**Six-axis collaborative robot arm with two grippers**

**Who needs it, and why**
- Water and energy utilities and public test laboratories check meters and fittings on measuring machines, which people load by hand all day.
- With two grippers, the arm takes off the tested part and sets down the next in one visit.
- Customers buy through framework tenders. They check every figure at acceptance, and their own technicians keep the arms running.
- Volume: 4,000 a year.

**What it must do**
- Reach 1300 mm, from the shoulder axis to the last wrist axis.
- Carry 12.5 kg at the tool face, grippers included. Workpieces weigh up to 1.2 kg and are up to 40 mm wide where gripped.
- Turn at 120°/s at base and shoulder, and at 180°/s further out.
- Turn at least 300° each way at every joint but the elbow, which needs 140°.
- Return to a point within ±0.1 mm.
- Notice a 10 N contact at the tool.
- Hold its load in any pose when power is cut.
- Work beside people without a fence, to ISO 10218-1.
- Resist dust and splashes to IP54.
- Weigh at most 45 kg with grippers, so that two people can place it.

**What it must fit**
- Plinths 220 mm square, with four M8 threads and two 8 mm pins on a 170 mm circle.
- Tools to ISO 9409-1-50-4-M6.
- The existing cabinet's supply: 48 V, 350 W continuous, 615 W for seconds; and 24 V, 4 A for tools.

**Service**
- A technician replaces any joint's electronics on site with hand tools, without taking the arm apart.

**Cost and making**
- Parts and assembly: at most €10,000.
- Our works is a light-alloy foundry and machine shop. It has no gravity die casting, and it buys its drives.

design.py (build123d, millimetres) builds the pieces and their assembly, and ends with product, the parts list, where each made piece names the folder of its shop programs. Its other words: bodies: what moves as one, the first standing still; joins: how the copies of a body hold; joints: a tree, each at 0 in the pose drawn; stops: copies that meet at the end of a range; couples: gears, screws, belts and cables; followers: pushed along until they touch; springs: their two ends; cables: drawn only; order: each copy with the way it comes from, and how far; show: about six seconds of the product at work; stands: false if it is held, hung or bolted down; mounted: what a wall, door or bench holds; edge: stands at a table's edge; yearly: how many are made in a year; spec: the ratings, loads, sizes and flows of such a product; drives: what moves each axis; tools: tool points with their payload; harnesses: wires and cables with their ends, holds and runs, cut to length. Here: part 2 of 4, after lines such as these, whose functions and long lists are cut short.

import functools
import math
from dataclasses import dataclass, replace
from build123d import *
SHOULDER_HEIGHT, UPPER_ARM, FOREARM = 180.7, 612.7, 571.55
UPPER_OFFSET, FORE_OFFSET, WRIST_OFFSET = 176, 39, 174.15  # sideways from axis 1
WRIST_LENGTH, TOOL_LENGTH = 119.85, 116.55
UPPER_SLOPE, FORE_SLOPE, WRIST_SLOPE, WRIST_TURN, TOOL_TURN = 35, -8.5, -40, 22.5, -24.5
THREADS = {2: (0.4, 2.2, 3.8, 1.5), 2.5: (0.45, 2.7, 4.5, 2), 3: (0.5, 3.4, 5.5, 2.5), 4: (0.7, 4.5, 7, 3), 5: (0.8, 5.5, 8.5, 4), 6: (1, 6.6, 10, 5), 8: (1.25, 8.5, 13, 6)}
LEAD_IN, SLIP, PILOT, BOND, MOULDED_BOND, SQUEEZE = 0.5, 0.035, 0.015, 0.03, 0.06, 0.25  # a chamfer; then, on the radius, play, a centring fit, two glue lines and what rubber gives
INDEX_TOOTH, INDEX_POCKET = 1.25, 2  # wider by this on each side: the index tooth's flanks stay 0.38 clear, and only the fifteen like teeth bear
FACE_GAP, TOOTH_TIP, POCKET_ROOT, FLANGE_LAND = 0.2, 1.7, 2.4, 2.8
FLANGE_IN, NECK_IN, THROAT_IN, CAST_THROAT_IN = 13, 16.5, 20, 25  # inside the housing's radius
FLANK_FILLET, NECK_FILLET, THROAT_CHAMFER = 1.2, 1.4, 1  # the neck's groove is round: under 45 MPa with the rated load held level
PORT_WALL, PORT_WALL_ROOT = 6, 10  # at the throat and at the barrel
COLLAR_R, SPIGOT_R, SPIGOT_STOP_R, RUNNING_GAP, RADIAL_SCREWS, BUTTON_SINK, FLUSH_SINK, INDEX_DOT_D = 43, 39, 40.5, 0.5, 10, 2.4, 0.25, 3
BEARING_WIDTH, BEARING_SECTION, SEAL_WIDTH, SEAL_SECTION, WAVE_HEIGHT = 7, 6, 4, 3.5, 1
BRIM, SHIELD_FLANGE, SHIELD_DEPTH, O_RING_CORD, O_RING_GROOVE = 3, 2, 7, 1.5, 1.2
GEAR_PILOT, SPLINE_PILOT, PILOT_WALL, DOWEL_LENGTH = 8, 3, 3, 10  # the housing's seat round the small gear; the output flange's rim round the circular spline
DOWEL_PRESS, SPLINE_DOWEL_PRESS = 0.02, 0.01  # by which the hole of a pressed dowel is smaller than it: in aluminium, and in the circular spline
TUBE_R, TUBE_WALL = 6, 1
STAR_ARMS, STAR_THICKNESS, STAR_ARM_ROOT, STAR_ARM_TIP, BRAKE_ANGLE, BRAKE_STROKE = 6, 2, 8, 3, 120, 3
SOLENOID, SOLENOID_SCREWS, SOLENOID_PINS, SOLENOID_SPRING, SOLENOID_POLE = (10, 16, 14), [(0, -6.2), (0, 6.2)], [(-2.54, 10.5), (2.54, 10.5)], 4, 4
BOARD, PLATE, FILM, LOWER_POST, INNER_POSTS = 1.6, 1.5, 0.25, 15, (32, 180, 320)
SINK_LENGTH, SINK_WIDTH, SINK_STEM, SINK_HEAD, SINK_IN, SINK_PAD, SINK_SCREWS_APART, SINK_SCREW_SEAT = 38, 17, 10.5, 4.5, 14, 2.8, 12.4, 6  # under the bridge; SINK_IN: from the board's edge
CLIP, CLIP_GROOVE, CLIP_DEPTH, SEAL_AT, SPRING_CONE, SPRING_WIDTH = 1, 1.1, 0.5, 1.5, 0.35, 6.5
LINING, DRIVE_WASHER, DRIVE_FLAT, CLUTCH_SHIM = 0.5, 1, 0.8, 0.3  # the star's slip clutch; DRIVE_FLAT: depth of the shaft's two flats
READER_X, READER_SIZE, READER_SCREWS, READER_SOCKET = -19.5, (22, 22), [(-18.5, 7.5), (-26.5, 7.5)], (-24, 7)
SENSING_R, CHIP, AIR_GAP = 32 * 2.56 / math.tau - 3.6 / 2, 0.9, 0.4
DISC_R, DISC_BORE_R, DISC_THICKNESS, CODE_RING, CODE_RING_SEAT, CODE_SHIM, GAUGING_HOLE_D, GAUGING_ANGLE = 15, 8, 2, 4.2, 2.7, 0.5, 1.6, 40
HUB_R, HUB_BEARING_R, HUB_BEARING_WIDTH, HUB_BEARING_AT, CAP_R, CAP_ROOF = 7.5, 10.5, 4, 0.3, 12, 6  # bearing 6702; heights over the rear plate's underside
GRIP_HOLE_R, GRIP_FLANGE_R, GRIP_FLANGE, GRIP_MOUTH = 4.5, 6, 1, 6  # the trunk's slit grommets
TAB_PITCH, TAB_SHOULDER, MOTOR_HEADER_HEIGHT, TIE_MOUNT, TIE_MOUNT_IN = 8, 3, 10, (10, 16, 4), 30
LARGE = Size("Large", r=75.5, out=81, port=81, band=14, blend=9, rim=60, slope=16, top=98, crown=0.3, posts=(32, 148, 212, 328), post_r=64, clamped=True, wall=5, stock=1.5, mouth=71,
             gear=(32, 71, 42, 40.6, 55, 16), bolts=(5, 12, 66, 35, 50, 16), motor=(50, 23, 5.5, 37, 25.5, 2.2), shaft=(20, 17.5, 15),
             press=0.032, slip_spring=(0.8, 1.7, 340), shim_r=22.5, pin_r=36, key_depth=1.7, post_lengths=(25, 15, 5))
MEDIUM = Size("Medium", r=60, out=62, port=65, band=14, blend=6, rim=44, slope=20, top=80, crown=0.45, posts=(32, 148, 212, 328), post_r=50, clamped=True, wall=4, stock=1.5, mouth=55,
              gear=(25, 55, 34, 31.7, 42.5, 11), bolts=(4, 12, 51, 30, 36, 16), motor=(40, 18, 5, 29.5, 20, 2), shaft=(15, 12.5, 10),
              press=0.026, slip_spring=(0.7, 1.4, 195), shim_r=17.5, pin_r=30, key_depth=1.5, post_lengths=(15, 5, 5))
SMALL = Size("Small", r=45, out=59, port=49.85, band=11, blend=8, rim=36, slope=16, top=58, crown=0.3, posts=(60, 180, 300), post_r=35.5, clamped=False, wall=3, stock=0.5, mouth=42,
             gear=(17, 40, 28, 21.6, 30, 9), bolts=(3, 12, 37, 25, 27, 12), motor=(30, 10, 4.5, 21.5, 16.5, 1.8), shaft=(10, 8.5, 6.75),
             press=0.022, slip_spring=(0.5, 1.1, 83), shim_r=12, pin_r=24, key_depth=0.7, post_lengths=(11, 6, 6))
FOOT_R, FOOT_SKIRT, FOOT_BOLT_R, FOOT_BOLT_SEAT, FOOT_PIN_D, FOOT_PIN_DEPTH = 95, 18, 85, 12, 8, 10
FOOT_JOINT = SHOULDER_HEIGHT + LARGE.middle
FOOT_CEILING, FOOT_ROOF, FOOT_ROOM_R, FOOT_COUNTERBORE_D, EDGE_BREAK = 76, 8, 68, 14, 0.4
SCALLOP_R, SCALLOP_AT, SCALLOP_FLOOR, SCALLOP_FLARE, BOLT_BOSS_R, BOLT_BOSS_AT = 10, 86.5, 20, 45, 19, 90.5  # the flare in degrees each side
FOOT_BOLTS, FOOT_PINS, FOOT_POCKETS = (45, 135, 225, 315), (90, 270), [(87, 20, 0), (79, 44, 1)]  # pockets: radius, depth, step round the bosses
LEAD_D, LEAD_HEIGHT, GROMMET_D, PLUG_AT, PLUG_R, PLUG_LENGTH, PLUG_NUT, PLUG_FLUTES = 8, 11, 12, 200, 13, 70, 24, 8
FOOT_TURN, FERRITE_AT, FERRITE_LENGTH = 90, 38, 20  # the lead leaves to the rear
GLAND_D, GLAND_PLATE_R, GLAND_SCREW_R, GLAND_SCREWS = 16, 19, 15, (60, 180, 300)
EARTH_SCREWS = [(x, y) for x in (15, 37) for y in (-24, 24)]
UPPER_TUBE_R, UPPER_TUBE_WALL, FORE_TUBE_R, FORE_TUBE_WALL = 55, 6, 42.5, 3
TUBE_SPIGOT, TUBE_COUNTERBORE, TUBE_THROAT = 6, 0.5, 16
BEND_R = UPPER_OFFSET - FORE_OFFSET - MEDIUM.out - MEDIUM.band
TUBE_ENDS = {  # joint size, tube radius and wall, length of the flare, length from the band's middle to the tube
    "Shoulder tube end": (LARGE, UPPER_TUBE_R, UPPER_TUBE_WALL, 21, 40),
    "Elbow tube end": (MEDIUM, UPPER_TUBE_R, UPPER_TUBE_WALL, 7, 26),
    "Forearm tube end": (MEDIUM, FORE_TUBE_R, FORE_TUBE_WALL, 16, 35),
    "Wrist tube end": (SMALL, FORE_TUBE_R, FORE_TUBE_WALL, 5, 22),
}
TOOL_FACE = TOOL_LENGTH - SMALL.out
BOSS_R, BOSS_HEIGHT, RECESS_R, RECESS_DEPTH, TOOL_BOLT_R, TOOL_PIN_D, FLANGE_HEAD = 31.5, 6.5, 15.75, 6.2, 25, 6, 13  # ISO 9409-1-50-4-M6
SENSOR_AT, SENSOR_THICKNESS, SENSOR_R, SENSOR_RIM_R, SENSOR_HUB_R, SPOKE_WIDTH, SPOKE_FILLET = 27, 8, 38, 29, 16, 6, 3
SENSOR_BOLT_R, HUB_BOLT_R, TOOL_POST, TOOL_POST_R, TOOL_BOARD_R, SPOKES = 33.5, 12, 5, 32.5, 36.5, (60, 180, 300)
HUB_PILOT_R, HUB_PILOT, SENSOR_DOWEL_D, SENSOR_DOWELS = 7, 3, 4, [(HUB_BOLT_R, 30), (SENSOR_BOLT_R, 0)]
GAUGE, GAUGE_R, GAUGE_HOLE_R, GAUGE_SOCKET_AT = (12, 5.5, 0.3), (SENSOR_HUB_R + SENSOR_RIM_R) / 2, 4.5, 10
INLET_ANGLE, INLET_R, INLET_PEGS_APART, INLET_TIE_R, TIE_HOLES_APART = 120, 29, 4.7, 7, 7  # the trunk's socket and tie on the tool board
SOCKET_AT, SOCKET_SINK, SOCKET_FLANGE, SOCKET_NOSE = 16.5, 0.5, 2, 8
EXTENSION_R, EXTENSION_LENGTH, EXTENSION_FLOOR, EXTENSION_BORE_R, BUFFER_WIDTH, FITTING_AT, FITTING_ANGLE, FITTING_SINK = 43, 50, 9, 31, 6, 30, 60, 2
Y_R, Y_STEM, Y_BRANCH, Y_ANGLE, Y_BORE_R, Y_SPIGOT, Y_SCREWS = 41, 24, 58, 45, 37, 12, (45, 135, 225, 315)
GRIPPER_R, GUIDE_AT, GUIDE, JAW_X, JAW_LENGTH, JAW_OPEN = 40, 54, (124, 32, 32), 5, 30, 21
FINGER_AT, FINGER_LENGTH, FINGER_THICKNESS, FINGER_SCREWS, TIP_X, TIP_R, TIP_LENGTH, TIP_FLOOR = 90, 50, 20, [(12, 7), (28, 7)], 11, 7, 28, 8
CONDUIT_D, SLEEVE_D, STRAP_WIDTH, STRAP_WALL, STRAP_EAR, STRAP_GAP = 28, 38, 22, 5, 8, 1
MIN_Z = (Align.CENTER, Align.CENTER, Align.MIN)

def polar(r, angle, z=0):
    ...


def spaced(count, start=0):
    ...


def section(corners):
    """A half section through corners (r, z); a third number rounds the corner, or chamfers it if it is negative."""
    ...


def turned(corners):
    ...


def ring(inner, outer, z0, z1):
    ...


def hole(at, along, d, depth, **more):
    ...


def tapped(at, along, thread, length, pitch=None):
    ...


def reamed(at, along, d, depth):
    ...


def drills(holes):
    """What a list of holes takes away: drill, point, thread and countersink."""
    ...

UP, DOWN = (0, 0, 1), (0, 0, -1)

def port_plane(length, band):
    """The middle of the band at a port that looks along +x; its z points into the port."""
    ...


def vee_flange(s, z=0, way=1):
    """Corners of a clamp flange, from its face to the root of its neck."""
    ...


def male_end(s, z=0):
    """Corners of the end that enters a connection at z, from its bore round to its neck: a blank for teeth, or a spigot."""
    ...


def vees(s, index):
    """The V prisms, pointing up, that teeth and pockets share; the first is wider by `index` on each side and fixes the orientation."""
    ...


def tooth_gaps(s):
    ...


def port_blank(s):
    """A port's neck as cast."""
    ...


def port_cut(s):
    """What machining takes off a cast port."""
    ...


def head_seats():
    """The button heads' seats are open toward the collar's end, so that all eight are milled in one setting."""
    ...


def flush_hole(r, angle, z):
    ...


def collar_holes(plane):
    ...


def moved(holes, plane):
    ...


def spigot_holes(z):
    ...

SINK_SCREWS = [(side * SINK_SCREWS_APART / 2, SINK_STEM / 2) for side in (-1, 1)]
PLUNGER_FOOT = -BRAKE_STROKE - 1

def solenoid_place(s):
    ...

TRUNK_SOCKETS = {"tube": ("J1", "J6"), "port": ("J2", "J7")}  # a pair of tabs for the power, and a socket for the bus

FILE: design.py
def sockets(s):
    """Middle and turn of a drive board's sockets: those of the two trunks, J3 for the motor and J4 for the encoder."""
    angles = (64, -10) if s.clamped else (30, -30)
    trunks = {ref: (tuple(polar(s.pin_r + out, angle))[:2], angle + 90) for refs, angle in zip(TRUNK_SOCKETS.values(), angles) for ref, out in zip(refs, (3, 11))}
    return trunks | {"J3": ((0, (10 if s.clamped else 7.5) - s.board_r), 0), "J4": ((READER_SOCKET[0], -READER_SOCKET[1]), 0)}


def make_drive_board(s):
    with BuildPart() as board:
        with BuildSketch():
            Circle(s.board_r)
            Circle(TUBE_R + 1.5, mode=Mode.SUBTRACT)
            with Locations(polar(s.board_r, s.lead_angle)):  # a way for the motor's wires
                RectangleRounded(14, 11, 3, rotation=s.lead_angle, mode=Mode.SUBTRACT)
            with Locations((s.notch_r, 0)):  # a keyhole for the grommet on the port's wires
                Circle(GRIP_HOLE_R, mode=Mode.SUBTRACT)
                Rectangle(2 * GRIP_FLANGE_R, GRIP_MOUTH, align=(Align.MIN, Align.CENTER), mode=Mode.SUBTRACT)
            with Locations([polar(s.post_r, angle) for angle in s.posts] + [polar(s.inner_post_r, angle) for angle in s.inner_posts]):
                Circle(1.6, mode=Mode.SUBTRACT)
            with Locations(polar(SENSING_R, GAUGING_ANGLE)):  # a depth gauge reaches the code ring here, beside the chip
                Circle(GAUGING_HOLE_D / 2, mode=Mode.SUBTRACT)
            with Locations(solenoid_place(s)):
                Circle(3.8, mode=Mode.SUBTRACT)
                with Locations(SOLENOID_SCREWS):
                    Circle(THREADS[2][1] / 2, mode=Mode.SUBTRACT)
                with Locations(SOLENOID_PINS):
                    Circle(0.5, mode=Mode.SUBTRACT)
        extrude(amount=BOARD)
    return board.part


def reader_outline(margin, hole_d):
    with BuildSketch() as outline:
        with Locations((READER_X, 0)):
            RectangleRounded(*(size + 2 * margin for size in READER_SIZE), 2)
        with Locations([(x, -y) for x, y in READER_SCREWS]):
            Circle(hole_d / 2, mode=Mode.SUBTRACT)
    return outline.sketch


def make_encoder_board():
    """Hangs face down under the rear plate."""
    with BuildPart() as board:
        extrude(reader_outline(0, THREADS[2.5][1]), BOARD)
    return board.part


def make_encoder_insulator():
    """Lies between the encoder board's back and the rear plate."""
    with BuildPart() as film:
        extrude(reader_outline(1, 3), FILM)
        Cylinder(DISC_BORE_R + 0.5, 4 * FILM, mode=Mode.SUBTRACT)
    return film.part


# Foot, tubes and bend

FOOT_SHOULDER = FOOT_JOINT - LARGE.band / 2
FOOT_PROFILE = [(FOOT_ROOM_R, 0), (FOOT_R, 0, -LEAD_IN), (FOOT_R, FOOT_SKIRT, 6), (LARGE.r, FOOT_SHOULDER - 4, 15), (LARGE.r, FOOT_SHOULDER), *vee_flange(LARGE, FOOT_JOINT, -1)[::-1],
                (LARGE.r - FLANGE_IN, FOOT_JOINT - FACE_GAP), (LARGE.r - CAST_THROAT_IN, FOOT_JOINT - FACE_GAP, -THROAT_CHAMFER), (LARGE.r - CAST_THROAT_IN, FOOT_CEILING + FOOT_ROOF, 2),
                (0, FOOT_CEILING + FOOT_ROOF), (0, FOOT_CEILING), (FOOT_ROOM_R, FOOT_CEILING, 4)]
FOOT_TOP = Plane((0, 0, FOOT_JOINT), x_dir=(1, 0, 0), z_dir=DOWN)
FOOT_COUNTERBORES = [hole(polar(FOOT_BOLT_R, angle, SCALLOP_FLOOR), DOWN, FOOT_COUNTERBORE_D, SCALLOP_FLOOR - FOOT_BOLT_SEAT, angle=180, countersink=FOOT_COUNTERBORE_D + 2 * EDGE_BREAK) for angle in FOOT_BOLTS]
FOOT_BOLT_HOLES = [hole(polar(FOOT_BOLT_R, angle), UP, THREADS[8][1], FOOT_BOLT_SEAT + 1, countersink=THREADS[8][1] + 2 * EDGE_BREAK) for angle in FOOT_BOLTS]
GROMMET_HOLE = hole((FOOT_R, 0, LEAD_HEIGHT), (-1, 0, 0), GROMMET_D, 10)
ROOF_HOLES = [*(tapped(polar(GLAND_SCREW_R, angle, FOOT_CEILING), UP, 3, 5.3) for angle in GLAND_SCREWS), *(tapped((x, y, FOOT_CEILING + FOOT_ROOF), DOWN, 4, FOOT_ROOF + 1.5) for x, y in EARTH_SCREWS)]


def foot_pocket(r, step):
    """The lobed pocket between the bosses for bolts and pins."""
    with BuildSketch() as pocket:
        Circle(r)
        with Locations([polar(BOLT_BOSS_AT, angle) for angle in FOOT_BOLTS]):
            Circle(BOLT_BOSS_R + step, mode=Mode.SUBTRACT)
        with Locations([polar(FOOT_BOLT_R, angle) for angle in FOOT_PINS]):
            Circle(12 + step, mode=Mode.SUBTRACT)
        fillet([v for v in pocket.vertices() if abs(math.hypot(v.X, v.Y) - r) < 0.01 and abs(v.Y) > 0.01], 11)
    return pocket.sketch


def foot_pins():
    with BuildSketch() as pins:
        with Locations(polar(FOOT_BOLT_R, FOOT_PINS[0])):
            Circle(FOOT_PIN_D / 2)
        with Locations(polar(FOOT_BOLT_R, FOOT_PINS[1])):
            SlotCenterToCenter(2, FOOT_PIN_D, rotation=90)
    return pins.sketch


SCALLOP_PATH = [Vector(SCALLOP_AT, 0) + polar(reach, side * SCALLOP_FLARE) for reach, side in ((2 * SCALLOP_R, 1), (0, 0), (2 * SCALLOP_R, -1))]


def scallop():
    """A V with a round root."""
    with BuildSketch() as vee:
        Polygon(*SCALLOP_PATH, align=None)
        offset(amount=SCALLOP_R)
    return vee.sketch


def make_foot():
    with BuildPart() as foot:
        revolve(section(FOOT_PROFILE), Axis.Z)
        for r, depth, step in FOOT_POCKETS:
            extrude(foot_pocket(r, step), depth, mode=Mode.SUBTRACT)
        ledges = foot.faces().filter_by(Plane.XY).filter_by_position(Axis.Z, -1, FOOT_CEILING - 1)
        chamfer([edge for ledge in ledges for edge in ledge.inner_wires().edges()], EDGE_BREAK)
        with BuildSketch(Plane.XY.offset(SCALLOP_FLOOR)):
            add([Rot(0, 0, angle) * scallop() for angle in FOOT_BOLTS])
        extrude(amount=FOOT_JOINT, mode=Mode.SUBTRACT)
        add(drills(FOOT_COUNTERBORES + FOOT_BOLT_HOLES), mode=Mode.SUBTRACT)
        extrude(foot_pins(), FOOT_PIN_DEPTH, mode=Mode.SUBTRACT)
        chamfer(foot.edges(Select.LAST).group_by(Axis.Z)[0], LEAD_IN)
        with Locations((0, 0, FOOT_JOINT)):
            Hole(GLAND_D / 2)  # M16 x 1.5 for the gland
        add(drills([GROMMET_HOLE, *ROOF_HOLES]), mode=Mode.SUBTRACT)
        add(FOOT_TOP.location * vees(LARGE, INDEX_POCKET), mode=Mode.SUBTRACT)
    return foot.part


def make_gland_plate():
    """Gives the gland, which holds the lead's screen, a bare face on the anodised foot."""
    with BuildPart() as plate:
        with BuildSketch():
            Circle(GLAND_PLATE_R)
            Circle(GLAND_D / 2 + 0.25, mode=Mode.SUBTRACT)
            with Locations([polar(GLAND_SCREW_R, angle) for angle in GLAND_SCREWS]):
                Circle(THREADS[3][1] / 2, mode=Mode.SUBTRACT)
        extrude(amount=PLATE)
    return plate.part


def link_tube_profile(r, wall, length):
    bore, seat, depth = r - wall, r - wall + TUBE_COUNTERBORE, TUBE_SPIGOT + 1
    return [(seat, 0, -0.3), (r, 0), (r, length), (seat, length, -0.3), (seat, length - depth), (bore, length - depth - 2), (bore, depth + 2), (seat, depth)]


def make_link_tube(r, wall, length):
    with BuildPart() as tube:
        revolve(section(link_tube_profile(r, wall, length)), Axis.Z)
    return tube.part


def tube_end_profile(name):
    s, r, wall, flare, length = TUBE_ENDS[name]
    end, land, spigot = male_end(s), s.band / 2 + 3.5, r - wall + TUBE_COUNTERBORE - 0.05
    throat, bore = end[0][0], r - wall - 2.5
    return [*end, (s.r, s.band / 2, -0.3), (s.r, land, 2), (r, land + flare, 10), (r, length), (spigot, length), (spigot, length + TUBE_SPIGOT, -LEAD_IN), (bore, length + TUBE_SPIGOT, -LEAD_IN),
            (bore, length - 4, 3), (throat, TUBE_THROAT if s.clamped else land, 3)]


def make_tube_end(name):
    s = TUBE_ENDS[name][0]
    with BuildPart() as end:
        revolve(section(tube_end_profile(name)), Axis.Z)
        add(tooth_gaps(s) if s.clamped else drills(spigot_holes(0)), mode=Mode.SUBTRACT)
    return end.part


BEND_PORTS = [Plane((0, 0, -BEND_R - MEDIUM.band / 2)), port_plane(BEND_R, MEDIUM.band)]


def quarter_torus(r):
    with BuildPart() as torus:
        with BuildSketch(Plane.XY.offset(-BEND_R)):
            Circle(r)
        revolve(axis=Axis((BEND_R, 0, -BEND_R), (0, 1, 0)), revolution_arc=90)
    return torus.part


@functools.cache
def bend_skin():
    s = MEDIUM
    with BuildPart() as skin:
        add(quarter_torus(s.r))
        for port in BEND_PORTS:
            add(port.location * turned(ring(0, s.r, s.band / 2 - s.stock, s.band / 2)))
            add(port.location * port_blank(s))
    return skin.part


def bend_room(beyond=1):
    s, wall = MEDIUM, PORT_WALL_ROOT
    with BuildPart() as room:
        add(quarter_torus(s.r - s.wall))
        for port in BEND_PORTS:
            split(bisect_by=port.offset(s.band / 2 + wall))
        for port in BEND_PORTS:
            add(port.location * turned(ring(0, s.r - CAST_THROAT_IN, -s.band / 2 - beyond, s.band / 2 + wall + 1)))
    return room.part


def make_elbow_bend():
    with BuildPart() as bend:
        add(bend_skin())
        add(bend_room(), mode=Mode.SUBTRACT)
        for port in BEND_PORTS:
            add(port.location * port_cut(MEDIUM), mode=Mode.SUBTRACT)
    return bend.part


# Tool end

SENSOR_SEAT, BRACKET_END, HEAD_AT = SENSOR_AT + SENSOR_THICKNESS, TOOL_FACE - BOSS_HEIGHT, TOOL_FACE - FLANGE_HEAD
TOOL_BRACKET = [(SPIGOT_R, RUNNING_GAP, -LEAD_IN), (COLLAR_R, RUNNING_GAP), (COLLAR_R, SMALL.band), (SMALL.r, SMALL.band, -0.3), (SMALL.r, BRACKET_END, -2), (BOSS_R + 0.3, BRACKET_END, -LEAD_IN),
                (BOSS_R + 0.3, HEAD_AT - 0.5, -2), (SENSOR_HUB_R + 1, HEAD_AT - 0.5), (SENSOR_HUB_R + 1, SENSOR_SEAT + 1), (SENSOR_RIM_R, SENSOR_SEAT + 1), (SENSOR_RIM_R, SENSOR_SEAT),
                (SENSOR_R, SENSOR_SEAT), (SENSOR_R, SENSOR_AT + 2, -0.4), (SPIGOT_R, SENSOR_AT + 2)]
RIM_BOLTS, HUB_BOLTS, TOOL_BOLTS = [angle + side for angle in SPOKES for side in (-15, 15)], spaced(6), spaced(4, 45)
HUB_DOWEL, RIM_DOWEL = (reamed(polar(r, angle, SENSOR_SEAT), UP, SENSOR_DOWEL_D - DOWEL_PRESS, DOWEL_LENGTH / 2 + 1.5) for r, angle in SENSOR_DOWELS)
BRACKET_HOLES = [*collar_holes(Plane.XY.offset(SMALL.band / 2)), RIM_DOWEL, *(tapped(polar(SENSOR_BOLT_R, angle, SENSOR_SEAT), UP, 4, 7.2) for angle in RIM_BOLTS), tapped((SMALL.r, 0, SOCKET_AT), (-1, 0, 0), 8, 7.5, 0.5)]
SOCKET_SEAT = hole((SMALL.r, 0, SOCKET_AT), (-1, 0, 0), 10, SOCKET_SINK, angle=180)


def make_tool_bracket():
    with BuildPart() as bracket:
        revolve(section(TOOL_BRACKET), Axis.Z)
        add(Pos(0, 0, SMALL.band / 2) * head_seats(), mode=Mode.SUBTRACT)
        add(drills([*BRACKET_HOLES, SOCKET_SEAT]), mode=Mode.SUBTRACT)
    return bracket.part


SENSOR_BLANK = [(r, z, -LEAD_IN) for r, z in ring(HUB_PILOT_R, SENSOR_R - SLIP, 0, SENSOR_THICKNESS)]
SENSOR_DOWEL_HOLES = [reamed(polar(r, angle), UP, SENSOR_DOWEL_D, SENSOR_THICKNESS + 1.5) for r, angle in SENSOR_DOWELS]
SENSOR_HOLES = [*(hole(polar(r, angle), UP, THREADS[4][1], SENSOR_THICKNESS + 0.3) for r, angles in ((SENSOR_BOLT_R, RIM_BOLTS), (HUB_BOLT_R, HUB_BOLTS)) for angle in angles),
                *(tapped(polar(TOOL_POST_R, angle), UP, 3, SENSOR_THICKNESS + 1) for angle in SPOKES)]


def sensor_windows():
    with BuildSketch() as windows:
        Circle(SENSOR_RIM_R)
        Circle(SENSOR_HUB_R, mode=Mode.SUBTRACT)
        for angle in SPOKES:
            with Locations(polar(GAUGE_R, angle)):
                Rectangle(20, SPOKE_WIDTH, rotation=angle, mode=Mode.SUBTRACT)
        fillet([v for v in windows.vertices() if abs(v.Y) > 0.01], SPOKE_FILLET)
    return windows.sketch


def make_force_sensor():
    with BuildPart() as sensor:
        revolve(section(SENSOR_BLANK), Axis.Z)
        extrude(sensor_windows(), SENSOR_THICKNESS, dir=UP, mode=Mode.SUBTRACT)
        add(drills(SENSOR_HOLES + SENSOR_DOWEL_HOLES), mode=Mode.SUBTRACT)
    return sensor.part


FLANGE_GROOVE_R, FLANGE_GROOVE_AT = BOSS_R + 0.3 - O_RING_GROOVE, BRACKET_END - 2.2
TOOL_FLANGE = [(0, SENSOR_SEAT - HUB_PILOT), (HUB_PILOT_R - PILOT, SENSOR_SEAT - HUB_PILOT, -LEAD_IN), (HUB_PILOT_R - PILOT, SENSOR_SEAT),
               (SENSOR_HUB_R, SENSOR_SEAT, -LEAD_IN), (SENSOR_HUB_R, HEAD_AT), (BOSS_R, HEAD_AT, -2), (BOSS_R, FLANGE_GROOVE_AT - 1), (FLANGE_GROOVE_R, FLANGE_GROOVE_AT - 1),
               (FLANGE_GROOVE_R, FLANGE_GROOVE_AT + 1), (BOSS_R, FLANGE_GROOVE_AT + 1), (BOSS_R, TOOL_FACE, -LEAD_IN), (0, TOOL_FACE)]
FACE_HOLES = [*(tapped(polar(TOOL_BOLT_R, angle, TOOL_FACE), DOWN, 6, 8.5) for angle in TOOL_BOLTS), reamed((TOOL_BOLT_R, 0, TOOL_FACE), DOWN, TOOL_PIN_D, 6.2)]  # all blind: none passes the O-ring by
HUB_HOLES = [tapped(polar(HUB_BOLT_R, angle, SENSOR_SEAT), UP, 4, 7.5) for angle in HUB_BOLTS]


def make_tool_flange():
    with BuildPart() as flange:
        revolve(section(TOOL_FLANGE), Axis.Z)
        with Locations((0, 0, TOOL_FACE - RECESS_DEPTH)):
            Cylinder(RECESS_R, RECESS_DEPTH, align=MIN_Z, mode=Mode.SUBTRACT)
        add(drills([*FACE_HOLES, *HUB_HOLES, HUB_DOWEL]), mode=Mode.SUBTRACT)
        chamfer(flange.faces().sort_by(Axis.Z)[-1].inner_wires().edges(), LEAD_IN)
    return flange.part


def make_tool_board():
    with BuildPart() as board:
        with BuildSketch():
            Circle(TOOL_BOARD_R)
            with Locations([polar(TOOL_POST_R, angle) for angle in SPOKES]):
                Circle(1.6, mode=Mode.SUBTRACT)
            with Locations([polar(GAUGE_R, angle) for angle in SPOKES]):
                Circle(GAUGE_HOLE_R, mode=Mode.SUBTRACT)
            for r, apart in ((INLET_TIE_R, TIE_HOLES_APART), (INLET_R, INLET_PEGS_APART)):  # the pegs are a Micro-Fit header's
                with PolarLocations(r, 1, INLET_ANGLE), GridLocations(0, apart, 1, 2):
                    Circle(1.5, mode=Mode.SUBTRACT)
        extrude(amount=BOARD)
    return board.part


# Extension, Y adapter and fingers

Y_AT = EXTENSION_LENGTH + BUFFER_WIDTH
EXTENSION = [(11, -4), (RECESS_R - SLIP, -4, -LEAD_IN), (RECESS_R - SLIP, 0), (EXTENSION_R, 0, -1), (EXTENSION_R, EXTENSION_LENGTH, -1), (Y_BORE_R + 2, EXTENSION_LENGTH), (Y_BORE_R + 2, Y_AT), (Y_BORE_R - SLIP, Y_AT),
             (Y_BORE_R - SLIP, Y_AT + Y_SPIGOT - 1, -LEAD_IN), (EXTENSION_BORE_R, Y_AT + Y_SPIGOT - 1), (EXTENSION_BORE_R, EXTENSION_FLOOR), (11, EXTENSION_FLOOR)]
EXTENSION_HOLES = [*(hole(polar(TOOL_BOLT_R, angle), UP, THREADS[6][1], EXTENSION_FLOOR + 1) for angle in TOOL_BOLTS), hole((TOOL_BOLT_R, 0, 0), UP, TOOL_PIN_D + 0.1, 6.5),
                   *(tapped(polar(Y_BORE_R, angle, Y_AT + Y_SPIGOT / 2), polar(-1, angle), 4, 7.5) for angle in Y_SCREWS), tapped(polar(EXTENSION_R, FITTING_ANGLE, FITTING_AT), polar(-1, FITTING_ANGLE), 20, 17, 1.5)]
FITTING_SEAT = hole(polar(EXTENSION_R, FITTING_ANGLE, FITTING_AT), polar(-1, FITTING_ANGLE), 25, FITTING_SINK, angle=180)


def make_extension():
    with BuildPart() as extension:
        revolve(section(EXTENSION), Axis.Z)
        add(drills([*EXTENSION_HOLES, FITTING_SEAT]), mode=Mode.SUBTRACT)
    return extension.part


BUFFER_RING = [(r, z, 1.5) for r, z in ring(Y_BORE_R + 1, EXTENSION_R, -2 * SQUEEZE, BUFFER_WIDTH + 2 * SQUEEZE)]  # stretched by 2.5%


def make_buffer_ring():
    with BuildPart() as buffer:
        revolve(section(BUFFER_RING), Axis.Z)
    return buffer.part


Y_LEGS = [(0, Y_STEM), (180 + Y_ANGLE, Y_BRANCH), (180 - Y_ANGLE, Y_BRANCH)]  # turn about y, length
Y_MOUTHS = [Plane(Rot(0, turn, 0) * Pos(0, 0, -length)) for turn, length in Y_LEGS]  # z points inward
Y_HOLES = [h for mouth in Y_MOUTHS for h in moved([flush_hole(Y_R, angle, Y_SPIGOT / 2) for angle in Y_SCREWS], mouth)]
Y_STOCK = 1.5


def y_legs(r, beyond):
    """Three round legs, mitred where they meet."""
    legs = []
    for mouth, (_, length) in zip(Y_MOUTHS, Y_LEGS):
        with BuildPart() as leg:
            add(mouth.location * turned(ring(0, r, -beyond, length + 5)))
            for other in (m for m in Y_MOUTHS if m is not mouth):
                split(bisect_by=Plane((0, 0, 0), z_dir=other.z_dir - mouth.z_dir))
        legs.append(leg.part)
    return legs


def y_skin():
    with BuildPart() as skin:
        add(y_legs(Y_R, Y_STOCK))
    return skin.part


def y_rooms():
    return y_legs(Y_BORE_R - Y_STOCK, 2 * Y_STOCK)


def make_y_adapter():
    with BuildPart() as adapter:
        add(y_skin())
        add(y_rooms(), mode=Mode.SUBTRACT)
        for mouth in Y_MOUTHS:
            add(mouth.location * turned([(0, -2), (Y_R + 1, -2), (Y_R + 1, 0), (Y_BORE_R, 0, -LEAD_IN), (Y_BORE_R, Y_SPIGOT), (0, Y_SPIGOT)]), mode=Mode.SUBTRACT)
        add(drills(Y_HOLES), mode=Mode.SUBTRACT)
    return adapter.part


FINGER_HOLES = [tapped((x, -y, FINGER_THICKNESS), DOWN, 4, 10) for x, y in FINGER_SCREWS]
TIP_HOLE = tapped((TIP_X, -FINGER_LENGTH, FINGER_THICKNESS / 2), (0, 1, 0), 5, 10)
FINGER_WINDOW = (21, -25, 22, 10)  # x, y, length, width


def finger_outline():
    with BuildSketch() as outline:
        outer = JAW_X + JAW_LENGTH
        Polygon((JAW_X, 0), (JAW_X, -FINGER_LENGTH), (outer - 3, -FINGER_LENGTH), (outer, 0), align=None)
        fillet(outline.vertices(), 1)
    return outline.sketch


def make_finger():
    with BuildPart() as finger:
        extrude(finger_outline(), FINGER_THICKNESS)
        with BuildSketch():
            with Locations(FINGER_WINDOW[:2]):
                SlotOverall(*FINGER_WINDOW[2:], rotation=90)
        extrude(amount=FINGER_THICKNESS, mode=Mode.SUBTRACT)
        add(drills([*FINGER_HOLES, TIP_HOLE]), mode=Mode.SUBTRACT)
    return finger.part


FINGERTIP = [(2.75, 0), (TIP_R, 0, -0.3), (TIP_R, TIP_LENGTH, -1), (4.5, TIP_LENGTH), (4.5, TIP_FLOOR), (2.75, TIP_FLOOR)]


def make_fingertip():
    with BuildPart() as tip:
        revolve(section(FINGERTIP), Axis.Z)
    return tip.part


# Bought parts


def make_screw(thread, length, head="cap"):
    r, (pitch, _, across, key) = thread / 2, THREADS[thread]
    heads = {"cap": [(r, 0), (across / 2, 0), (across / 2, thread, -0.08 * thread), (0, thread)],
             "button": [(r, 0), (0.95 * thread, 0), (0.95 * thread, 0.4), (0.5 * thread, 0.55 * thread, 2), (0, 0.55 * thread)],
             "flush": [(r, -0.62 * thread), (1.12 * thread, 0), (0, 0)]}
    with BuildPart() as screw:
        revolve(section([(0, -length), (r, -length, -0.6 * pitch), *heads[head]]), Axis.Z)
        with BuildSketch(Plane.XY.offset(heads[head][-1][1])):
            RegularPolygon((key if head == "cap" else key - 0.5) / 2, 6, major_radius=False)
        extrude(amount=-0.45 * thread, mode=Mode.SUBTRACT)
    return screw.part


def make_nut(thread, across, height):
    with BuildPart() as nut:
        with BuildSketch():
            RegularPolygon(across / 2, 6, major_radius=False)
            Circle(thread / 2, mode=Mode.SUBTRACT)
        extrude(amount=height)
    return nut.part


def make_standoff(length):
    with BuildPart() as standoff:
        with BuildSketch():
            RegularPolygon(2.75, 6, major_radius=False, rotation=30)
        extrude(amount=length)
        with Locations((0, 0, -6)):
            Cylinder(1.5, 6, align=MIN_Z)
        with Locations((0, 0, length)):
            Hole(1.5, min(length - 1, 7))
    return standoff.part


def make_ring(inner, outer, height):
    return turned(ring(inner, outer, 0, height))


def make_chamfered_ring(inner, outer, height):
    return turned([(r, z, -0.4) if r else (r, z) for r, z in ring(inner, outer, 0, height)])


def make_o_ring(inner):
    with BuildPart() as seal:
        Torus(inner + O_RING_CORD / 2, O_RING_CORD / 2)
    return seal.part


def make_lip_seal(r):
    outer, lip = r + SEAL_SECTION + SQUEEZE / 2, r - SQUEEZE
    return turned([(r + 0.6, 0), (outer, 0), (outer, SEAL_WIDTH), (outer - 1, SEAL_WIDTH), (outer - 1, 1.2), (r + 1.4, 1.2), (r + 0.9, 3.4), (r + 0.1, 3.4), (lip, 2.8)])


def make_circlip(r):
    with BuildPart() as clip:
        revolve(section(ring(r - CLIP_DEPTH, r + 1.8, 0, CLIP)), Axis.Z, 335)
    return clip.part


def make_bearing_spring(s):
    """A wave washer, drawn flat at its fitted height"""
    return make_ring(s.bearing_r - 2.6, s.bearing_r - 0.2, WAVE_HEIGHT)


def make_star_spring(s):
    """A disc spring at its fitted height; the shim under the snap ring is chosen on the test stand, so that the joint slips within 10% of 500, 220 or 70 N m.
    The least of that is 1.5 times the rated load held level; the most, with the gear's own friction, 690, 300 or 96, under the gear's momentary rating."""
    inner, outer, thickness = s.shaft[1] + 0.1, s.shaft[1] + SPRING_WIDTH, s.slip_spring[0]
    return turned([(inner, 0), (inner + 0.5, 0), (outer, SPRING_CONE), (outer, thickness + SPRING_CONE), (outer - 0.5, thickness + SPRING_CONE), (inner, thickness)])


def make_lining(s):
    """Bonded to the star; it runs dry, with a friction of 0.35."""
    return make_ring(s.shaft[1] + 0.25, s.shaft[1] + SPRING_WIDTH, LINING)


def make_code_shim(s):
    """Peeled until the air gap, gauged through the board when that is screwed down, is right within 0.05."""
    return make_ring(s.shaft[1] - 0.5, s.shaft[1] + 2, CODE_SHIM)

def make_gap_pad():
    """At its fitted thickness."""
    with BuildPart() as pad:
        Box(SINK_LENGTH, SINK_WIDTH, SINK_PAD, align=(Align.CENTER, Align.MIN, Align.MIN))
    return pad.part


def make_set_screw(thread, length):
    with BuildPart() as screw:
        revolve(section([(0, -length), (thread / 2, -length, -0.7 * THREADS[thread][0]), (thread / 2, 0), (0, 0)]), Axis.Z)
        with BuildSketch():
            RegularPolygon(thread / 4, 6, major_radius=False)
        extrude(amount=-thread / 2, mode=Mode.SUBTRACT)
    return screw.part


def make_motor_encoder_ring(s):
    """Its hub stands on a shim on the shaft's shoulder, in a retaining compound that a puller frees; on the larger shafts the tracks lie over the shaft's end."""
    seat, roof = s.shaft[1] - 0.5, CODE_RING_SEAT + 0.2
    inside = [(DISC_BORE_R, roof), (seat, roof)] if seat > DISC_BORE_R else []
    return turned([(seat, 0, -0.3), (s.code_ring_r, 0), (s.code_ring_r, CODE_RING), (DISC_BORE_R, CODE_RING), *inside])


def gear_holes(s):
    thread, count, r = s.bolts[:3]
    return drills([hole(polar(r, angle, s.seat), DOWN, THREADS[thread][1], s.gear[2]) for angle in spaced(count, 180 / count)])


def make_flexspline(s):
    _, outer, _, pitch, spline, _ = s.gear
    with BuildPart() as hat:
        revolve(section([(pitch - 0.6, s.spline + 1), (pitch, s.spline + 1), (pitch, s.seat - 1.4), (spline - 2, s.seat - 1.4), (spline - 2, s.seat - BRIM), (outer - SLIP, s.seat - BRIM),
                         (outer - SLIP, s.seat, -LEAD_IN), (spline - 2, s.seat), (spline - 2, s.seat - 0.8), (pitch - 0.6, s.seat - 0.8)]), Axis.Z)
        add(gear_holes(s), mode=Mode.SUBTRACT)
    return hat.part


def raceway(s, r):
    """The V in which the crossed rollers run."""
    z, depth = (s.spline + s.gear[5] + s.seat - BRIM) / 2, s.bolts[0] - 1.2
    return [(r, z - depth), (r + depth, z), (r, z + depth)]


def make_roller_outer_ring(s):
    front, bore = s.spline + s.gear[5], s.gear[4] + 0.04
    with BuildPart() as outer:
        revolve(section([(bore, front), *raceway(s, bore), (bore, s.seat - BRIM), (s.gear[1] - SLIP, s.seat - BRIM), (s.gear[1] - SLIP, front)]), Axis.Z)
        add(gear_holes(s), mode=Mode.SUBTRACT)
    return outer.part


def make_roller_inner_ring(s):
    front, back, bore = s.spline + s.gear[5], s.seat - BRIM - 1, s.gear[3] + 1.5
    return turned([(bore, front), (s.gear[4], front), *raceway(s, s.gear[4]), (s.gear[4], back), (bore, back)])


def make_circular_spline(s):
    thread, count, _, _, r, _ = s.bolts
    with BuildPart() as spline:
        bore, back = s.gear[3] + 0.05, s.spline + s.gear[5]
        revolve(section([(bore, s.spline), (s.gear[4], s.spline, -LEAD_IN), (s.gear[4], back, -LEAD_IN), (bore, back)]), Axis.Z)
        with Locations(polar(r, 180 / count, s.spline)):
            Cylinder((thread - SPLINE_DOWEL_PRESS) / 2, DOWEL_LENGTH / 2, align=MIN_Z, mode=Mode.SUBTRACT)
        with Locations([polar(r, angle, s.spline) for angle in spaced(count)]):
            Cylinder(thread / 2, s.gear[5] - 1, align=MIN_Z, mode=Mode.SUBTRACT)
    return spline.part


def make_wave_generator(s):
    """The oval cam in its thin ball bearing, drawn round"""
    bore, outer, front, back = s.shaft[1], s.gear[3] - 0.65, s.spline + 1, s.spline + s.gear[5]
    return turned([(bore, front), (outer, front), (outer, back), (outer - 6, back), (outer - 6, front + 4), (bore + 4, front + 4), (bore + 4, back), (bore, back, -LEAD_IN)])


def make_stator(s):
    r, stack, _, gap, _, _ = s.motor
    with BuildPart() as stator:
        revolve(section([(gap, 0), (r, 0), (r, stack, -0.25), (gap, stack)]), Axis.Z)
        with PolarLocations(gap, 18):
            Box(2.4, 1.2, stack, align=MIN_Z, mode=Mode.SUBTRACT)
    return stator.part


def make_windings(s):
    r, stack, tall, gap, _, rim = s.motor
    with BuildPart() as windings:
        for root, tip in ((0, -tall), (stack, stack + tall)):
            revolve(section([(gap + 1.3, root), (r - rim, root), (r - rim, tip, -1), (gap + 1.3, tip, -1)]), Axis.Z)
    return windings.part


def make_rotor(s):
    _, stack, _, gap, bore, _ = s.motor
    with BuildPart() as rotor:
        with BuildSketch(Plane.XY.offset(-2)):
            Circle(gap - 0.6)
            Circle(bore, mode=Mode.SUBTRACT)
            with PolarLocations(gap - 0.6, 20):
                Rectangle(4, 0.5, mode=Mode.SUBTRACT)
        extrude(amount=stack + 4)
        chamfer(rotor.edges().filter_by(GeomType.CIRCLE).filter_by(lambda e: abs(e.radius - bore) < 0.01), 0.3)
    return rotor.part


def make_bearing_ring(s, outer):
    """The row of balls is drawn as a ridge on the inner ring, in the outer ring's track"""
    r = s.shaft[0] + 2 + 0.04 * outer
    balls = [(r, 2), (r + 2.5, 2, 1.4), (r + 2.5, BEARING_WIDTH - 2, 1.4), (r, BEARING_WIDTH - 2)]
    if outer:
        lip = s.bearing_r - 2.5
        return turned([(lip, BEARING_WIDTH - 0.5), (lip, BEARING_WIDTH), (s.bearing_r, BEARING_WIDTH, -0.3), (s.bearing_r, 0, -0.3), (lip, 0), (lip, 0.5), (r, 0.5), *balls, (r, BEARING_WIDTH - 0.5)])
    return turned([(s.shaft[0], 0, -0.3), (r, 0), *balls, (r, BEARING_WIDTH), (s.shaft[0], BEARING_WIDTH, -0.3)])


def make_encoder_bearing_ring(outer):
    """Drawn like the motor's bearings"""
    r, width = HUB_R + 0.9 + 0.04 * outer, HUB_BEARING_WIDTH
    balls = [(r, 1.2), (r + 1.3, 1.2, 0.7), (r + 1.3, width - 1.2, 0.7), (r, width - 1.2)]
    seat = HUB_BEARING_R if outer else HUB_R
    return turned([(seat, 0, -0.2), (r, 0), *balls, (r, width), (seat, width, -0.2)])


def make_solenoid():
    """Pulled in with the full 48 V for 0.1 s, then held at a fifth of it. Hot, it gives 1.3 N at the open gap against 0.55 of springs, weight and friction, and holds with 2 N against 0.85."""
    with BuildPart() as solenoid:
        Box(*SOLENOID, align=MIN_Z)
        with Locations((0, 9.5, 0)):
            Box(8, 4, 3, align=MIN_Z)
        with Locations((0, 0, SOLENOID[2])):
            CounterBoreHole(1.6, 2.55, SOLENOID[2] - SOLENOID_POLE)
        with Locations(SOLENOID_SCREWS):
            Cylinder(1, 4.5, align=MIN_Z, mode=Mode.SUBTRACT)
        with Locations([(x, y, -3) for x, y in SOLENOID_PINS]):
            Cylinder(0.4, 3, align=MIN_Z)
    return solenoid.part


def make_plunger():
    head = SOLENOID[2] + SOLENOID_SPRING
    return turned([(0, PLUNGER_FOOT), (3.5, PLUNGER_FOOT), (3.5, -BRAKE_STROKE), (1.5, -BRAKE_STROKE), (1.5, SOLENOID_POLE), (2.5, SOLENOID_POLE), (2.5, head), (3.7, head), (3.7, head + 1), (0, head + 1)])


def make_brake_spring():
    """The solenoid's own return spring, drawn as its envelope"""
    return make_ring(2.8, 3.3, SOLENOID_SPRING)


def make_strain_gauge():
    """Two full bridges, with their grids at both ends of the spoke, 4.5 from its middle, where it bends most and opposite ways.
    One reads the bending along the axis (16 microvolts for 10 N on the flange), the other across it: three spokes give six components."""
    with BuildPart() as gauge:
        Box(*GAUGE, align=MIN_Z)
    return gauge.part


def make_trunk_grommet(bore):
    """Slit, so that it goes round the threaded wires; its hole closes it on them."""
    low, high = -GRIP_FLANGE, BOARD + GRIP_FLANGE
    return turned([(bore / 2, low, 0.8), (GRIP_FLANGE_R, low, -0.6), (GRIP_FLANGE_R, 0), (GRIP_HOLE_R, 0), (GRIP_HOLE_R, BOARD), (GRIP_FLANGE_R, BOARD), (GRIP_FLANGE_R, high, -0.6), (bore / 2, high, 0.8)])


def make_tie_mount():
    """Its foot is curved for a tube's bore, which runs along y."""
    r = FORE_TUBE_R - FORE_TUBE_WALL
    with BuildPart() as mount:
        Box(*TIE_MOUNT, align=MIN_Z)
        with Locations((0, 0, r)):
            Cylinder(r, TIE_MOUNT[1], rotation=(90, 0, 0), mode=Mode.INTERSECT)
        with Locations((0, 0, TIE_MOUNT[2] / 2)):
            Box(TIE_MOUNT[0], 4, 1.6, mode=Mode.SUBTRACT)
    return mount.part


def make_tool_socket():
    with BuildPart() as socket:
        revolve(section([(0, -7), (4, -7), (4, 0), (4.8, 0), (4.8, SOCKET_FLANGE), (4, SOCKET_FLANGE), (4, SOCKET_NOSE, -0.4), (0, SOCKET_NOSE)]), Axis.Z)
        with Locations((0, 0, SOCKET_NOSE), *(polar(2, angle, SOCKET_NOSE) for angle in spaced(7))):
            Hole(0.35, 4)
    return socket.part


def make_socket_cap():
    return turned([(4, SOCKET_FLANGE), (5, SOCKET_FLANGE), (5, SOCKET_NOSE + 3, 1), (0, SOCKET_NOSE + 3), (0, SOCKET_NOSE + 2), (4, SOCKET_NOSE + 2)])


def make_gland():
    with BuildPart() as gland:
        revolve(section([(0, -8), (8, -8), (8, 5.5), (10.6, 5.5), (10.6, 25, 4), (0, 25)]), Axis.Z)
        with BuildSketch():
            RegularPolygon(9.5, 6, major_radius=False)
        extrude(amount=3.5)
        Cylinder(LEAD_D / 2, 60, mode=Mode.SUBTRACT)
    return gland.part


def make_lead_sleeve():
    """One barb catches behind the foot's wall, the other behind the ferrite."""
    r, wall = GROMMET_D / 2, FOOT_R - FOOT_POCKETS[0][0] + 0.3
    barbs = [corner for z in (-FERRITE_AT, -wall) for corner in ((r, z - 3), (r + 0.7, z), (r, z))]
    return turned([(LEAD_D / 2, -FERRITE_AT - 3), *barbs, (r, 0), (8, 0), (8, 3), (5.5, 12), (LEAD_D / 2, 12)])


def make_base_plug():
    with BuildPart() as plug:
        nut, shell = PLUG_LENGTH - PLUG_NUT, PLUG_R - 0.5
        revolve(section([(0, 0), (shell, 0, -1), (shell, nut - 6, -0.5), (shell - 1, nut - 6), (shell - 1, nut), (PLUG_R, nut, -0.5), (PLUG_R, PLUG_LENGTH, -1), (10.5, PLUG_LENGTH),
                         (10.5, PLUG_LENGTH - 10), (0, PLUG_LENGTH - 10)]), Axis.Z)
        with BuildSketch(Plane.XY.offset(nut)):
            with PolarLocations(PLUG_R + 1.2, PLUG_FLUTES, 180 / PLUG_FLUTES):
                Circle(2)
        extrude(amount=PLUG_NUT - 4, mode=Mode.SUBTRACT)
        with PolarLocations(shell, 2):  # spanner flats
            Box(2, 2 * shell, 10, align=MIN_Z, mode=Mode.SUBTRACT)
        with Locations([polar(5.5, angle, PLUG_LENGTH - 10) for angle in spaced(6)]):
            Cylinder(1, 8, align=MIN_Z)
    return plug.part


def make_conduit_fitting():
    return turned([(7.5, -12), (10, -12), (10, 0), (12, 0), (12, 3), (CONDUIT_D / 2 + 4, 3, -1), (CONDUIT_D / 2 + 4, 26, -2), (7.5, 26)])


def strap_eye(r):
    return r + STRAP_WALL + CONDUIT_D / 2 + 1


def make_strap_half(r, saddle):
    """Half of a strap round a tube, on the +x side; the saddle carries the conduit's eye and the threads."""
    with BuildPart() as half:
        with BuildSketch():
            Circle(r + STRAP_WALL)
            RectangleRounded(2 * STRAP_EAR, 2 * (r + 16), 2)
            if saddle:
                with Locations((strap_eye(r), 0)):
                    Circle(CONDUIT_D / 2 + STRAP_WALL)
                    Circle(CONDUIT_D / 2, mode=Mode.SUBTRACT)
            Circle(r, mode=Mode.SUBTRACT)
            split(bisect_by=Plane.YZ.offset(STRAP_GAP / 2))
        extrude(amount=STRAP_WIDTH / 2, both=True)
        add(drills([hole((0, side * (r + 10), 0), (1, 0, 0), 5 if saddle else THREADS[5][1], STRAP_EAR + 1) for side in (-1, 1)]), mode=Mode.SUBTRACT)
    return half.part


GUIDE_TOP = GUIDE_AT + GUIDE[2]


def make_gripper_body():
    with BuildPart() as body:
        revolve(section([(0, 1 - Y_SPIGOT), (Y_BORE_R - SLIP, 1 - Y_SPIGOT, -LEAD_IN), (Y_BORE_R - SLIP, 0), (GRIPPER_R, 0), (GRIPPER_R, 40), (GRIPPER_R - 1.5, 42), (GRIPPER_R - 1.5, GUIDE_TOP - 6, 22), (0, GUIDE_TOP - 6)]), Axis.Z)
        with Locations((0, 0, GUIDE_AT)):
            Box(*GUIDE, align=MIN_Z, mode=Mode.SUBTRACT)
        add(drills([hole(polar(Y_BORE_R, angle, -Y_SPIGOT / 2), polar(-1, angle), 4, 8) for angle in Y_SCREWS]), mode=Mode.SUBTRACT)
    return body.part


def make_gripper_guide():
    way = 2 * (JAW_X + JAW_LENGTH + JAW_OPEN)
    with BuildPart() as guide:
        with Locations((0, 0, GUIDE_AT)):
            Box(*GUIDE, align=MIN_Z)
        chamfer(guide.edges().filter_by(Axis.Y).group_by(Axis.Z)[0], 8)
        with Locations((0, 0, GUIDE_TOP - 18)):
            Box(way, 22.1, 12, align=MIN_Z, mode=Mode.SUBTRACT)
            Box(way, 14.1, 18, align=MIN_Z, mode=Mode.SUBTRACT)
    return guide.part


def make_gripper_jaw():
    side = FINGER_THICKNESS / 2
    with BuildPart() as jaw:
        with BuildSketch(Plane.YZ.offset(JAW_X)):
            low, neck, top = GUIDE_TOP - 12, GUIDE_TOP - 6.05, GUIDE_TOP + 0.05
            Polygon((-11, low), (11, low), (11, neck), (7, neck), (7, top), (side + 5, top), (side + 5, FINGER_AT + 13), (side, FINGER_AT + 13), (side, FINGER_AT), (-side - 5, FINGER_AT), (-side - 5, top), (-7, top), (-7, neck), (-11, neck), align=None)
        extrude(amount=JAW_LENGTH)
        with BuildSketch(Plane.XZ.offset(0.5)):  # the rack, which runs under the other jaw
            Polygon((-JAW_LENGTH, low - 5.5), (JAW_X + JAW_LENGTH, low - 5.5), (JAW_X + JAW_LENGTH, low), (JAW_X, low), (JAW_X, low - 0.5), (-JAW_LENGTH, low - 0.5), align=None)
        extrude(amount=7)
        add(drills([hole((x, side + 5, FINGER_AT + y), (0, -1, 0), THREADS[4][1], 5, angle=180) for x, y in FINGER_SCREWS]), mode=Mode.SUBTRACT)
    return jaw.part


# Layout: where each copy stands, what moves with it, what holds it, and when it goes in


def heading(slope):
    return Vector(math.cos(math.radians(slope)), 0, math.sin(math.radians(slope)))


def frame(origin, x, z):
    return Plane(origin, x_dir=x, z_dir=z).location


def point(place, *at):
    return [round(v, 4) for v in (place * Pos(Vector(*at))).position]


def way(place, *along):
    return [round(v, 6) for v in (place * Pos(Vector(*along))).position - place.position]


FRONT = Vector(0, -1, 0)
SHOULDER = Vector(0, 0, SHOULDER_HEIGHT)
ELBOW = SHOULDER + heading(UPPER_SLOPE) * UPPER_ARM
WRIST = ELBOW + heading(FORE_SLOPE) * FOREARM
AT_BASE = frame(SHOULDER, FRONT, UP)
AT_SHOULDER = frame(SHOULDER + FRONT * UPPER_OFFSET, heading(UPPER_SLOPE), FRONT)
AT_ELBOW = frame(ELBOW + FRONT * UPPER_OFFSET, -heading(UPPER_SLOPE), FRONT)
AT_BEND = frame(ELBOW + FRONT * FORE_OFFSET, heading(FORE_SLOPE), -FRONT)
AT_WRIST_1 = frame(WRIST + FRONT * FORE_OFFSET, -heading(FORE_SLOPE), -FRONT)
AT_WRIST_2 = frame(WRIST + FRONT * WRIST_OFFSET, -FRONT, -heading(WRIST_SLOPE))
AT_WRIST_3 = AT_WRIST_2 * Pos(0, 0, -WRIST_LENGTH) * Rot(0, 0, WRIST_TURN) * frame((0, 0, 0), UP, FRONT)
AT_TOOL = AT_WRIST_3 * Pos(0, 0, SMALL.face) * Rot(0, 180, TOOL_TURN)
AT_EXTENSION = AT_TOOL * Pos(0, 0, TOOL_FACE)
AT_Y = AT_EXTENSION * Pos(0, 0, Y_AT + Y_STEM)

PLACES, BODIES, JOINS, JOINTS, COUPLES, FOLLOWERS, DRIVES, STOPS, SPRINGS, ORDER, LID_STEPS = {}, {"foot": []}, [], [], [], [], [], [], [], [], []


def put(piece, body, place):
    PLACES.setdefault(piece, []).append(place)
    BODIES.setdefault(body, []).append(f"{piece}-{len(PLACES[piece])}")
    return BODIES[body][-1]


def put_all(piece, body, places):
    return [put(piece, body, place) for place in places]


def step(copies, place, along, travel):
    return {"put": [copies] if isinstance(copies, str) else copies, "from": way(place, along), "travel": travel}


def stretched(copy):
    return {"put": [copy], "in_place": "opened"}  # a closed soft ring that is stretched over its seat


def group(name, first, *steps):
    return {"group": name, "steps": [{"put": [first] if isinstance(first, str) else first}, *steps]}


def radial(place, r, angle, z=0):
    return place * Rot(0, 0, angle) * Pos(r, 0, z) * Rot(0, 90, 0)


def radial_screws(piece, body, places):
    ORDER.extend(step(put(piece, body, place), place, UP, 25) for place in places)


# Motors: N m without end, the phase amps (rms) for it, gauge of the leads, which carry 1.4 times that while a load is held. At top speed their back EMF peaks at 38, 37 and 34 V between lines.
MOTORS = {"Large": (3.5, 16, 12), "Medium": (1.7, 12, 14), "Small": (0.5, 3.8, 20)}
GEARS = {"Large": (281, 433, 841), "Medium": (140, 204, 369), "Small": (51, 70, 143)}  # mean, repeated peak and momentary N m
# Joints: rated N m, which the motor gives at 80% gear efficiency; peak N m, at the boards' limits of 18.7, 14 and 5.3 A; degrees a second.
# Held level, 12.5 kg including the hand, centred on the tool face, ask about 279 of the shoulder and 131 of the elbow. The controller lowers the payload
# as its centre moves out from that face, and slows a loaded move to the supply's 615 W: full torque and full speed don't come together.
RATINGS = {"Large": (280, 330, 120), "Medium": (135, 160, 180), "Small": (40, 56, 180)}


def heat_path(s, at, body):
    """Gives the bridge, its screws and its pad, in the order in which they go in."""
    on_seat = at * Pos(0, s.sink_y, s.deck)
    bridge, pad = put("Heat bridge", body, on_seat), put("Gap pad", body, on_seat * Pos(0, 0, LOWER_POST - SINK_PAD))
    JOINS.append([pad, bridge, "glue"])
    return [bridge, put_all("Screw M3x12", body, [on_seat * Pos(x, y, SINK_SCREW_SEAT) for x, y in SINK_SCREWS]), pad]
